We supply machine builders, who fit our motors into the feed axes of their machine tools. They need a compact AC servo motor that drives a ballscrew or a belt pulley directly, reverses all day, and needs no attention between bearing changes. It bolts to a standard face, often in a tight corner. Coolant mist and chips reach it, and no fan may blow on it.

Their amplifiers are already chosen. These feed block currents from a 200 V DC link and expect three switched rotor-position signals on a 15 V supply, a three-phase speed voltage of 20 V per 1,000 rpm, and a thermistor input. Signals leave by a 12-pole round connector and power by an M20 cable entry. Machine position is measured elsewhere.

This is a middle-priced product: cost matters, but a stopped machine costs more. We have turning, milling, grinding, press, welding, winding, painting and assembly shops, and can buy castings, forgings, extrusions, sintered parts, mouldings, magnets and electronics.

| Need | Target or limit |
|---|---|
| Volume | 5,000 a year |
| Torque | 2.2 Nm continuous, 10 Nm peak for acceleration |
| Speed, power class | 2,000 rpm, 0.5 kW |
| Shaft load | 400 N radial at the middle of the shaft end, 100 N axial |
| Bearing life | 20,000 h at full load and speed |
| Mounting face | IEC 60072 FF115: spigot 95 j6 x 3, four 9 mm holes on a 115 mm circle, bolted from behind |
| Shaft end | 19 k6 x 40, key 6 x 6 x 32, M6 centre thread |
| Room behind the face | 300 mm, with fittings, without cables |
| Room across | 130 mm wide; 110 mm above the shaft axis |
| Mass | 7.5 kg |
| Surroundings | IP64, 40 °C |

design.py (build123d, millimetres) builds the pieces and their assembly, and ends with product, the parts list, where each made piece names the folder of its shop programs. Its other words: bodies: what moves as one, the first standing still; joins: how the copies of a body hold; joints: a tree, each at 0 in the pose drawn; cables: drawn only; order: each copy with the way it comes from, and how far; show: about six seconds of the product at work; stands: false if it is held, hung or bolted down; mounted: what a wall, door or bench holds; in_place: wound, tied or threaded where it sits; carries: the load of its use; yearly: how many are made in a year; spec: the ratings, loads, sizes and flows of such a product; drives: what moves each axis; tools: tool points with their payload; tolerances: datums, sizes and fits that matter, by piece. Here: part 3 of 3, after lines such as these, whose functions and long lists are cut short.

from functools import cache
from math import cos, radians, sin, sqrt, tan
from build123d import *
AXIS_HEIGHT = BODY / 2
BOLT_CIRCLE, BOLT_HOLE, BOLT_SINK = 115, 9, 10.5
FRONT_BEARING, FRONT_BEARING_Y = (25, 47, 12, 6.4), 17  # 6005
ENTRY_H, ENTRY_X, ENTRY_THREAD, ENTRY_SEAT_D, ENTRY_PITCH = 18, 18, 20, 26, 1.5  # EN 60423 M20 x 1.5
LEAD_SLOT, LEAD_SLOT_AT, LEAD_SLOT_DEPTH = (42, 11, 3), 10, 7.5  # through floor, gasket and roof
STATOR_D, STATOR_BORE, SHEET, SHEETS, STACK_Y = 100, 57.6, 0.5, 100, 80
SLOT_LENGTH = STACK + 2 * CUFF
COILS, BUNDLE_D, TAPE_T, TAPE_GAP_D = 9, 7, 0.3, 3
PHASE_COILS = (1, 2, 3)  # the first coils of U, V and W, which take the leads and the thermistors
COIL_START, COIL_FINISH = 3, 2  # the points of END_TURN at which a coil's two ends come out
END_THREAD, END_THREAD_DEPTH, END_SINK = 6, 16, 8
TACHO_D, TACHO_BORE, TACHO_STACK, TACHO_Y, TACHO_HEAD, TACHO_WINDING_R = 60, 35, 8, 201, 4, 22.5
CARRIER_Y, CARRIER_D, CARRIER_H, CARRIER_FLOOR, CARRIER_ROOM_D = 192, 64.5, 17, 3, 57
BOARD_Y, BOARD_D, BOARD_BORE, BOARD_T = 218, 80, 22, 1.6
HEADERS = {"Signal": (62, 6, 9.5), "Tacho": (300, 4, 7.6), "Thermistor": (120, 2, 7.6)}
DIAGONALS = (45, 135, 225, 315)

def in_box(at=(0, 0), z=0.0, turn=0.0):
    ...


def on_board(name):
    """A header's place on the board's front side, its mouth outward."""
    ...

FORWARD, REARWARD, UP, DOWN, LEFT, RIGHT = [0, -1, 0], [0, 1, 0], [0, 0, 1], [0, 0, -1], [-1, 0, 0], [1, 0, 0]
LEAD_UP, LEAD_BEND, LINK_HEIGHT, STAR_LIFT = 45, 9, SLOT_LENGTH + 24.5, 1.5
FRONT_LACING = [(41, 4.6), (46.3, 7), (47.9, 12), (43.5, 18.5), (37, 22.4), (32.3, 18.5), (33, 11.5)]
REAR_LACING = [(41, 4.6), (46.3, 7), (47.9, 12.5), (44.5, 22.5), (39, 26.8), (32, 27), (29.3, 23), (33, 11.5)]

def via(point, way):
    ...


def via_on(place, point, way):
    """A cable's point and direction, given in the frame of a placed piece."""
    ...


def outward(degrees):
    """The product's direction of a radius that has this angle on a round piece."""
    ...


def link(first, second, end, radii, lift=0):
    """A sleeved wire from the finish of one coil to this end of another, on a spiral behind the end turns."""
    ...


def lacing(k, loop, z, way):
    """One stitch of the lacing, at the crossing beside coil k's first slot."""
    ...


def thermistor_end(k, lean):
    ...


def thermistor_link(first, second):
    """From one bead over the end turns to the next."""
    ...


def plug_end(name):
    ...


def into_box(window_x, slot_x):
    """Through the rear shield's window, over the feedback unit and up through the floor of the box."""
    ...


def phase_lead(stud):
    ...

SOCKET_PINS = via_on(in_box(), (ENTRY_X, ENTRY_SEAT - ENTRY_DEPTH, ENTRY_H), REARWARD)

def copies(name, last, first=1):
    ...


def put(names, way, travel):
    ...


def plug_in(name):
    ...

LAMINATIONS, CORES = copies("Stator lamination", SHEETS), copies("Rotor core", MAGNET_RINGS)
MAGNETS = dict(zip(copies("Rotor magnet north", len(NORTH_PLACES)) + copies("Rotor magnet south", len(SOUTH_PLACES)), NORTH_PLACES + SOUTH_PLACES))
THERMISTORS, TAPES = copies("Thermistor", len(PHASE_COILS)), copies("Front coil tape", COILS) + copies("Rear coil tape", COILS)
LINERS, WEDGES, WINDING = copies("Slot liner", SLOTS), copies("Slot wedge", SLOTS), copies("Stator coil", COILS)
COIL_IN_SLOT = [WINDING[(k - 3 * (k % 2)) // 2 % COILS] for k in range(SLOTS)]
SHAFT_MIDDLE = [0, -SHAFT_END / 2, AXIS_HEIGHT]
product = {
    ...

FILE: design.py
    "joins": [
        *[[a, b, "weld"] for a, b in zip(LAMINATIONS, LAMINATIONS[1:])],
        *[[sheet, "Housing-1", "press"] for sheet in LAMINATIONS],  # shrunk in
        # The impregnating resin bonds liners, coils, wedges, thermistors and tapes
        *[[liner, LAMINATIONS[SHEETS // 2], "glue"] for liner in LINERS],
        *[[strip, coil, "glue"] for strips in (LINERS, WEDGES) for strip, coil in zip(strips, COIL_IN_SLOT)],
        *[[bead, WINDING[k], "glue"] for bead, k in zip(THERMISTORS, PHASE_COILS)],
        *[[tape, coil, "glue"] for tape, coil in zip(TAPES, 2 * WINDING)],
        *[[piece, "Shaft-1", "press"] for piece in (*CORES, "Shaft end key-1")],
        *[[magnet, CORES[ring], "glue"] for magnet, (ring, _) in MAGNETS.items()],
        *[[plate, core, "glue"] for plate, core in zip(copies("Balancing plate", 2), (CORES[0], CORES[-1]))],
        *[["Rotor band-1", piece, "glue"] for piece in (*MAGNETS, *copies("Balancing plate", 2))],
        ["Front bearing inner ring-1", "Shaft-1", "press"],
        ["Rear bearing inner ring-1", "Shaft-1", "press"],
        ["Shaft seal-1", "Front shield-1", "press"],
        ["Tacho magnet-1", "Feedback hub-1", "glue"],
        ["Position magnet-1", "Feedback hub-1", "glue"],
        ["Tacho core-1", "Feedback carrier-1", "glue"],
        *[[f"{name} header-1", "Sensor board-1", "solder"] for name in HEADERS],
        *[[f"{name} plug-1", f"{name} header-1", "press"] for name in HEADERS],  # held by their contacts and a friction catch
        *[[rivet, "Housing-1", "press"] for rivet in copies("Drive rivet", 2)],
        ["Window grommet-1", "Rear shield-1", "snap"],
        ["Box grommet-1", "Rear shield-1", "snap"],
        # Threads without a spring washer have a locking compound that a spanner still undoes
        ["Hub nut-1", "Shaft-1", "glue"],
        ["Stack screw-1", "Housing-1", "glue"],  # the compound also seals its thread
        *[[screw, "Bearing retainer-1", "glue"] for screw in copies("Retainer screw", 4)],
        *[[rod, other, "glue"] for rod, nut in zip(copies("Tie rod", 4), copies("Rod nut", 4)) for other in (nut, "Rear shield-1")],
    ],
    "joints": [{"name": "shaft", "type": "hinge", "on": "stator", "moves": "rotor", "at": [0, FRONT_BEARING_Y + FRONT_BEARING[2] / 2, AXIS_HEIGHT], "axis": REARWARD}],
    "drives": [{"joint": "shaft", "by": ["Stator coil-1", "Rotor magnet north-1"], "rated": 2.2, "peak": 10, "speed": 12000, "brake": False}],
    "tools": [{"on": "Shaft-1", "at": SHAFT_MIDDLE, "payload_kg": 40}],  # a motor has no payload: this is a belt's radial pull of 400 N
    # The amplifier, its fuses and the stop circuit stand in a cabinet: it brakes, blocks its pulses and opens the contactor.
    # Power: 200 V link, 3.5 A at stall, 16 A peak, from the amplifier's six-switch bridge through the gland to studs U, V, W and the
    #   earth screw; on by three 1.5 mm2 leads to the winding, three coils in series to a phase, joined in star.
    # Sensors: 15 V, 30 mA from the amplifier through the 12-pin socket and the 12-core cable to the board's three latching Hall switches.
    # Tachogenerator: 40 V at 2000 rpm, a few mA, by its 4-core lead to the board and the 12-core cable to the amplifier's speed input.
    # Thermistors: 2.5 V at most, one bead in each phase and all three in series, by their 2-core lead and plug to the board and the
    #   12-core cable to the amplifier's temperature input.
    # Earth: from its screw on the faced boss through the box's faced feet into the rear shield's spot-faced roof, and by the turned joint
    #   faces to housing, stack and front shield; all these faces are masked for painting. Toothed washers bond lid and cover to their screws.
    "cables": [
        {"d": 2.4, "finish": "red rubber", "through": phase_lead(0)},
        {"d": 2.4, "finish": "blue rubber", "through": phase_lead(1)},
        {"d": 2.4, "finish": "black rubber", "through": phase_lead(2)},
        *[{"d": 1.2, "finish": "yellow rubber", "through": link(k % COILS, (k - 3) % COILS, COIL_START, (30.5, 41.5))} for k in (1, 2, 3, 7, 8, 9)],
        *[{"d": 1.2, "finish": "white rubber", "through": link(k, k - 1, COIL_FINISH, (33, 33), STAR_LIFT)} for k in (6, 5)],
        {"d": 4.4, "finish": "grey rubber", "through": [via_on(on_board("Signal"), plug_end("Signal"), RIGHT), via_on(in_box(), (ENTRY_X - 1, LEAD_SLOT_AT - 1.5, -2), UP), SOCKET_PINS]},
        {"d": 1.8, "finish": "grey rubber", "through": [via_on(on_board("Tacho"), point, way) for point, way in (
            (plug_end("Tacho"), RIGHT), (plug_end("Tacho") + (7, -7, 0.6), FORWARD), (plug_end("Tacho") + (0, -14, 0.6), LEFT),
            ((-9, -12, BOARD_Y - TACHO_Y - TACHO_STACK - TACHO_HEAD - 0.5), (-1, 0.2, 0.3)))]},
        {"d": 1.4, "finish": "white rubber", "through": [thermistor_end(PHASE_COILS[0], (1, 0, 0)), *into_box(-7, -7)[:1], via((-18, CARRIER_Y + 3, AXIS_HEIGHT + 41), (-0.3, 1, 0)),
                                                       via_on(on_board("Thermistor"), plug_end("Thermistor") + (7, 0, 7), DOWN), via_on(on_board("Thermistor"), plug_end("Thermistor"), LEFT)]},
        *[{"d": 1.2, "finish": "yellow rubber", "through": thermistor_link(first, second)} for first, second in zip(PHASE_COILS, PHASE_COILS[1:])],
        # Polyester lacing cord ties the end turns and the links together before they are impregnated
        *[{"d": 1, "finish": "#efe9d5 fabric", "through": lacing(k, *end)} for end in ((FRONT_LACING, 0, -1), (REAR_LACING, SLOT_LENGTH, 1)) for k in range(COILS)],
    ],
    "order": [
        {"group": "wound stator", "steps": [
            {"put": LAMINATIONS[:1]},
            *[put(sheet, REARWARD, 5) for sheet in LAMINATIONS[1:]],
            put(LINERS, REARWARD, 60),  # a slot-lining machine pushes liners and wedges in through a die that pinches their legs
            {"put": WINDING, "in_place": "wound"},  # wound on formers and drawn in through the slot mouths
            put(WEDGES, REARWARD, 85),
            *[put(bead, thermistor_end(k, (1, 0, 0))[2], 10) for bead, k in zip(THERMISTORS, PHASE_COILS)],
            *[{"put": [tape], "in_place": "wound"} for tape in TAPES],
        ]},

        {"group": "rotor", "steps": [
            {"put": ["Shaft-1"]},
            put("Balancing plate-1", REARWARD, 150),
            put("Core key-1", DOWN, 10),
            *[put(core, REARWARD, 150) for core in CORES],
            *[put(name, outward(turn), 15) for name, (_, turn) in MAGNETS.items()],
            put("Balancing plate-2", REARWARD, 100),
            {"put": ["Rotor band-1"], "in_place": "wound"},
            put("Bearing retainer-1", FORWARD, 80),
            put(["Front bearing inner ring-1", "Front bearing outer ring-1"], FORWARD, 75),
            put("Front circlip-1", FORWARD, 60),
            put(["Rear bearing inner ring-1", "Rear bearing outer ring-1"], REARWARD, 55),
            put("Rear circlip-1", REARWARD, 40),
            put("Key-1", DOWN, 10),
        ]},
        {"group": "drive end", "steps": [
            {"put": ["Front shield-1"]},
            put("O-ring-1", REARWARD, 10),
            put("@rotor", REARWARD, 100),
            put(copies("Sealing ring", 4), FORWARD, 15),
            put(copies("Retainer screw", 4), FORWARD, 45),
            put("Shaft seal-1", FORWARD, 60),
        ]},
        {"group": "rear end", "steps": [
            {"put": ["Rear shield-1"]},
            put("Window grommet-1", REARWARD, 75),
            put("O-ring-2", FORWARD, 10),
            put("Wave spring-1", FORWARD, 30),
            put(copies("Tie rod", 4), FORWARD, 20),
        ]},
        {"group": "feedback rotor", "steps": [{"put": ["Feedback hub-1"]}, put("Tacho magnet-1", REARWARD, 20), put("Position magnet-1", REARWARD, 10)]},
        {"group": "board", "steps": [{"put": ["Sensor board-1"]}, put([f"{name} header-1" for name in HEADERS], FORWARD, 10)]},
        {"group": "feedback stator", "steps": [
            {"put": ["Feedback carrier-1"]},
            put(["Tacho core-1", "Tacho winding-1"], REARWARD, 30),
            put("@board", REARWARD, 15),
            put(copies("Board spring washer", 3), REARWARD, 10),
            put(copies("Board screw", 3), REARWARD, 15),
            put("Tacho plug-1", outward(180 - HEADERS["Tacho"][0]), 10),
        ]},
        {"group": "terminals", "steps": [{"put": ["Terminal block-1"]}, put(copies("Terminal stud", 3), DOWN, 25), put(copies("Terminal nut", 3), UP, 20)]},
        {"put": ["Housing-1"]},
        put("@wound stator", REARWARD, 120),
        put("Stack screw-1", RIGHT, 15),
        put("@drive end", FORWARD, 185),
        put("@rear end", REARWARD, 195),
        # Washers and nuts go in sideways behind the flange corners, for an open spanner
        *[{"put": [f"{name}-{k + 1}"], "path": [[0, -10, 0], [30 * v for v in outward(angle)]]} for name in ("Rod washer", "Rod nut") for k, angle in enumerate(DIAGONALS)],
        put("@feedback rotor", REARWARD, 45),
        put("Hub nut-1", REARWARD, 25),
        put("@feedback stator", REARWARD, 50),
        put(copies("Carrier washer", 4), REARWARD, 45),
        put(copies("Carrier spring washer", 4), REARWARD, 45),
        put(copies("Carrier screw", 4), REARWARD, 55),
        plug_in("Thermistor"),
        put("Box gasket-1", UP, 10),
        put("Terminal box-1", UP, 10),
        put(copies("Box toothed washer", 4), UP, 35),
        put(copies("Box screw", 4), UP, 45),
        put("Box grommet-1", UP, 45),
        put("@terminals", UP, 30),
        put(copies("Block spring washer", 2), UP, 25),
        put(copies("Block screw", 2), UP, 35),
        put(copies("Ring lug", 3), UP, 20),
        put(copies("Terminal washer", 3), UP, 20),
        put(copies("Terminal spring washer", 3), UP, 20),
        put(copies("Terminal nut", 6, 4), UP, 20),
        put("Earth washer-1", UP, 30),
        put("Earth spring washer-1", UP, 30),
        put("Earth screw-1", UP, 35),
        put(["Cable gland-1", "Signal socket-1"], REARWARD, 15),
        plug_in("Signal"),  # on the socket's ready-made cable, which hangs free in the box while the socket is screwed in
        put("Blanking plug-1", LEFT, 15),
        put("Cover gasket-1", REARWARD, 45),
        put("Rear cover-1", REARWARD, 45),
        put(copies("Cover toothed washer", 4), REARWARD, 10),
        put(copies("Cover screw", 4), REARWARD, 20),
        put("Lid gasket-1", UP, 10),
        put("Lid-1", UP, 10),
        put(copies("Lid toothed washer", 4), UP, 10),
        put(copies("Lid screw", 4), UP, 20),
        put("Rating plate-1", RIGHT, 10),
        put(copies("Drive rivet", 2), RIGHT, 10),
        put("Shaft end key-1", DOWN, 10),
    ],
    "show": [
        {"move": {"shaft": 720}, "seconds": 1.5},
        {"move": {"shaft": 1080}, "seconds": 2, "steady": True},
        {"move": {"shaft": 1170}, "seconds": 0.5},
        {"move": {"shaft": 0}, "seconds": 2},
    ],
    "stands": False,
    "mounted": ["Front shield-1"],
    "carries": [{"on": ["Shaft-1"], "newtons": 400}],
    "spec": {
        "grams": 6500,  # without a brake
        "volts": 200,  # the amplifier's link, which feeds the winding only; the board has a 15 V rail of its own
        "watts": 500,
        "ip": 64,
        "mates": [["Front shield-1", f"PCD {BOLT_CIRCLE}"], ["Shaft-1", f"M{END_THREAD}"]],
        "loads": [{"on": "Shaft-1", "newtons": 400, "way": DOWN, "at": SHAFT_MIDDLE}, {"on": "Shaft-1", "newtons": 100, "way": REARWARD, "at": SHAFT_MIDDLE},
                  {"joint": "shaft", "newton_metres": 10}],
    },
}
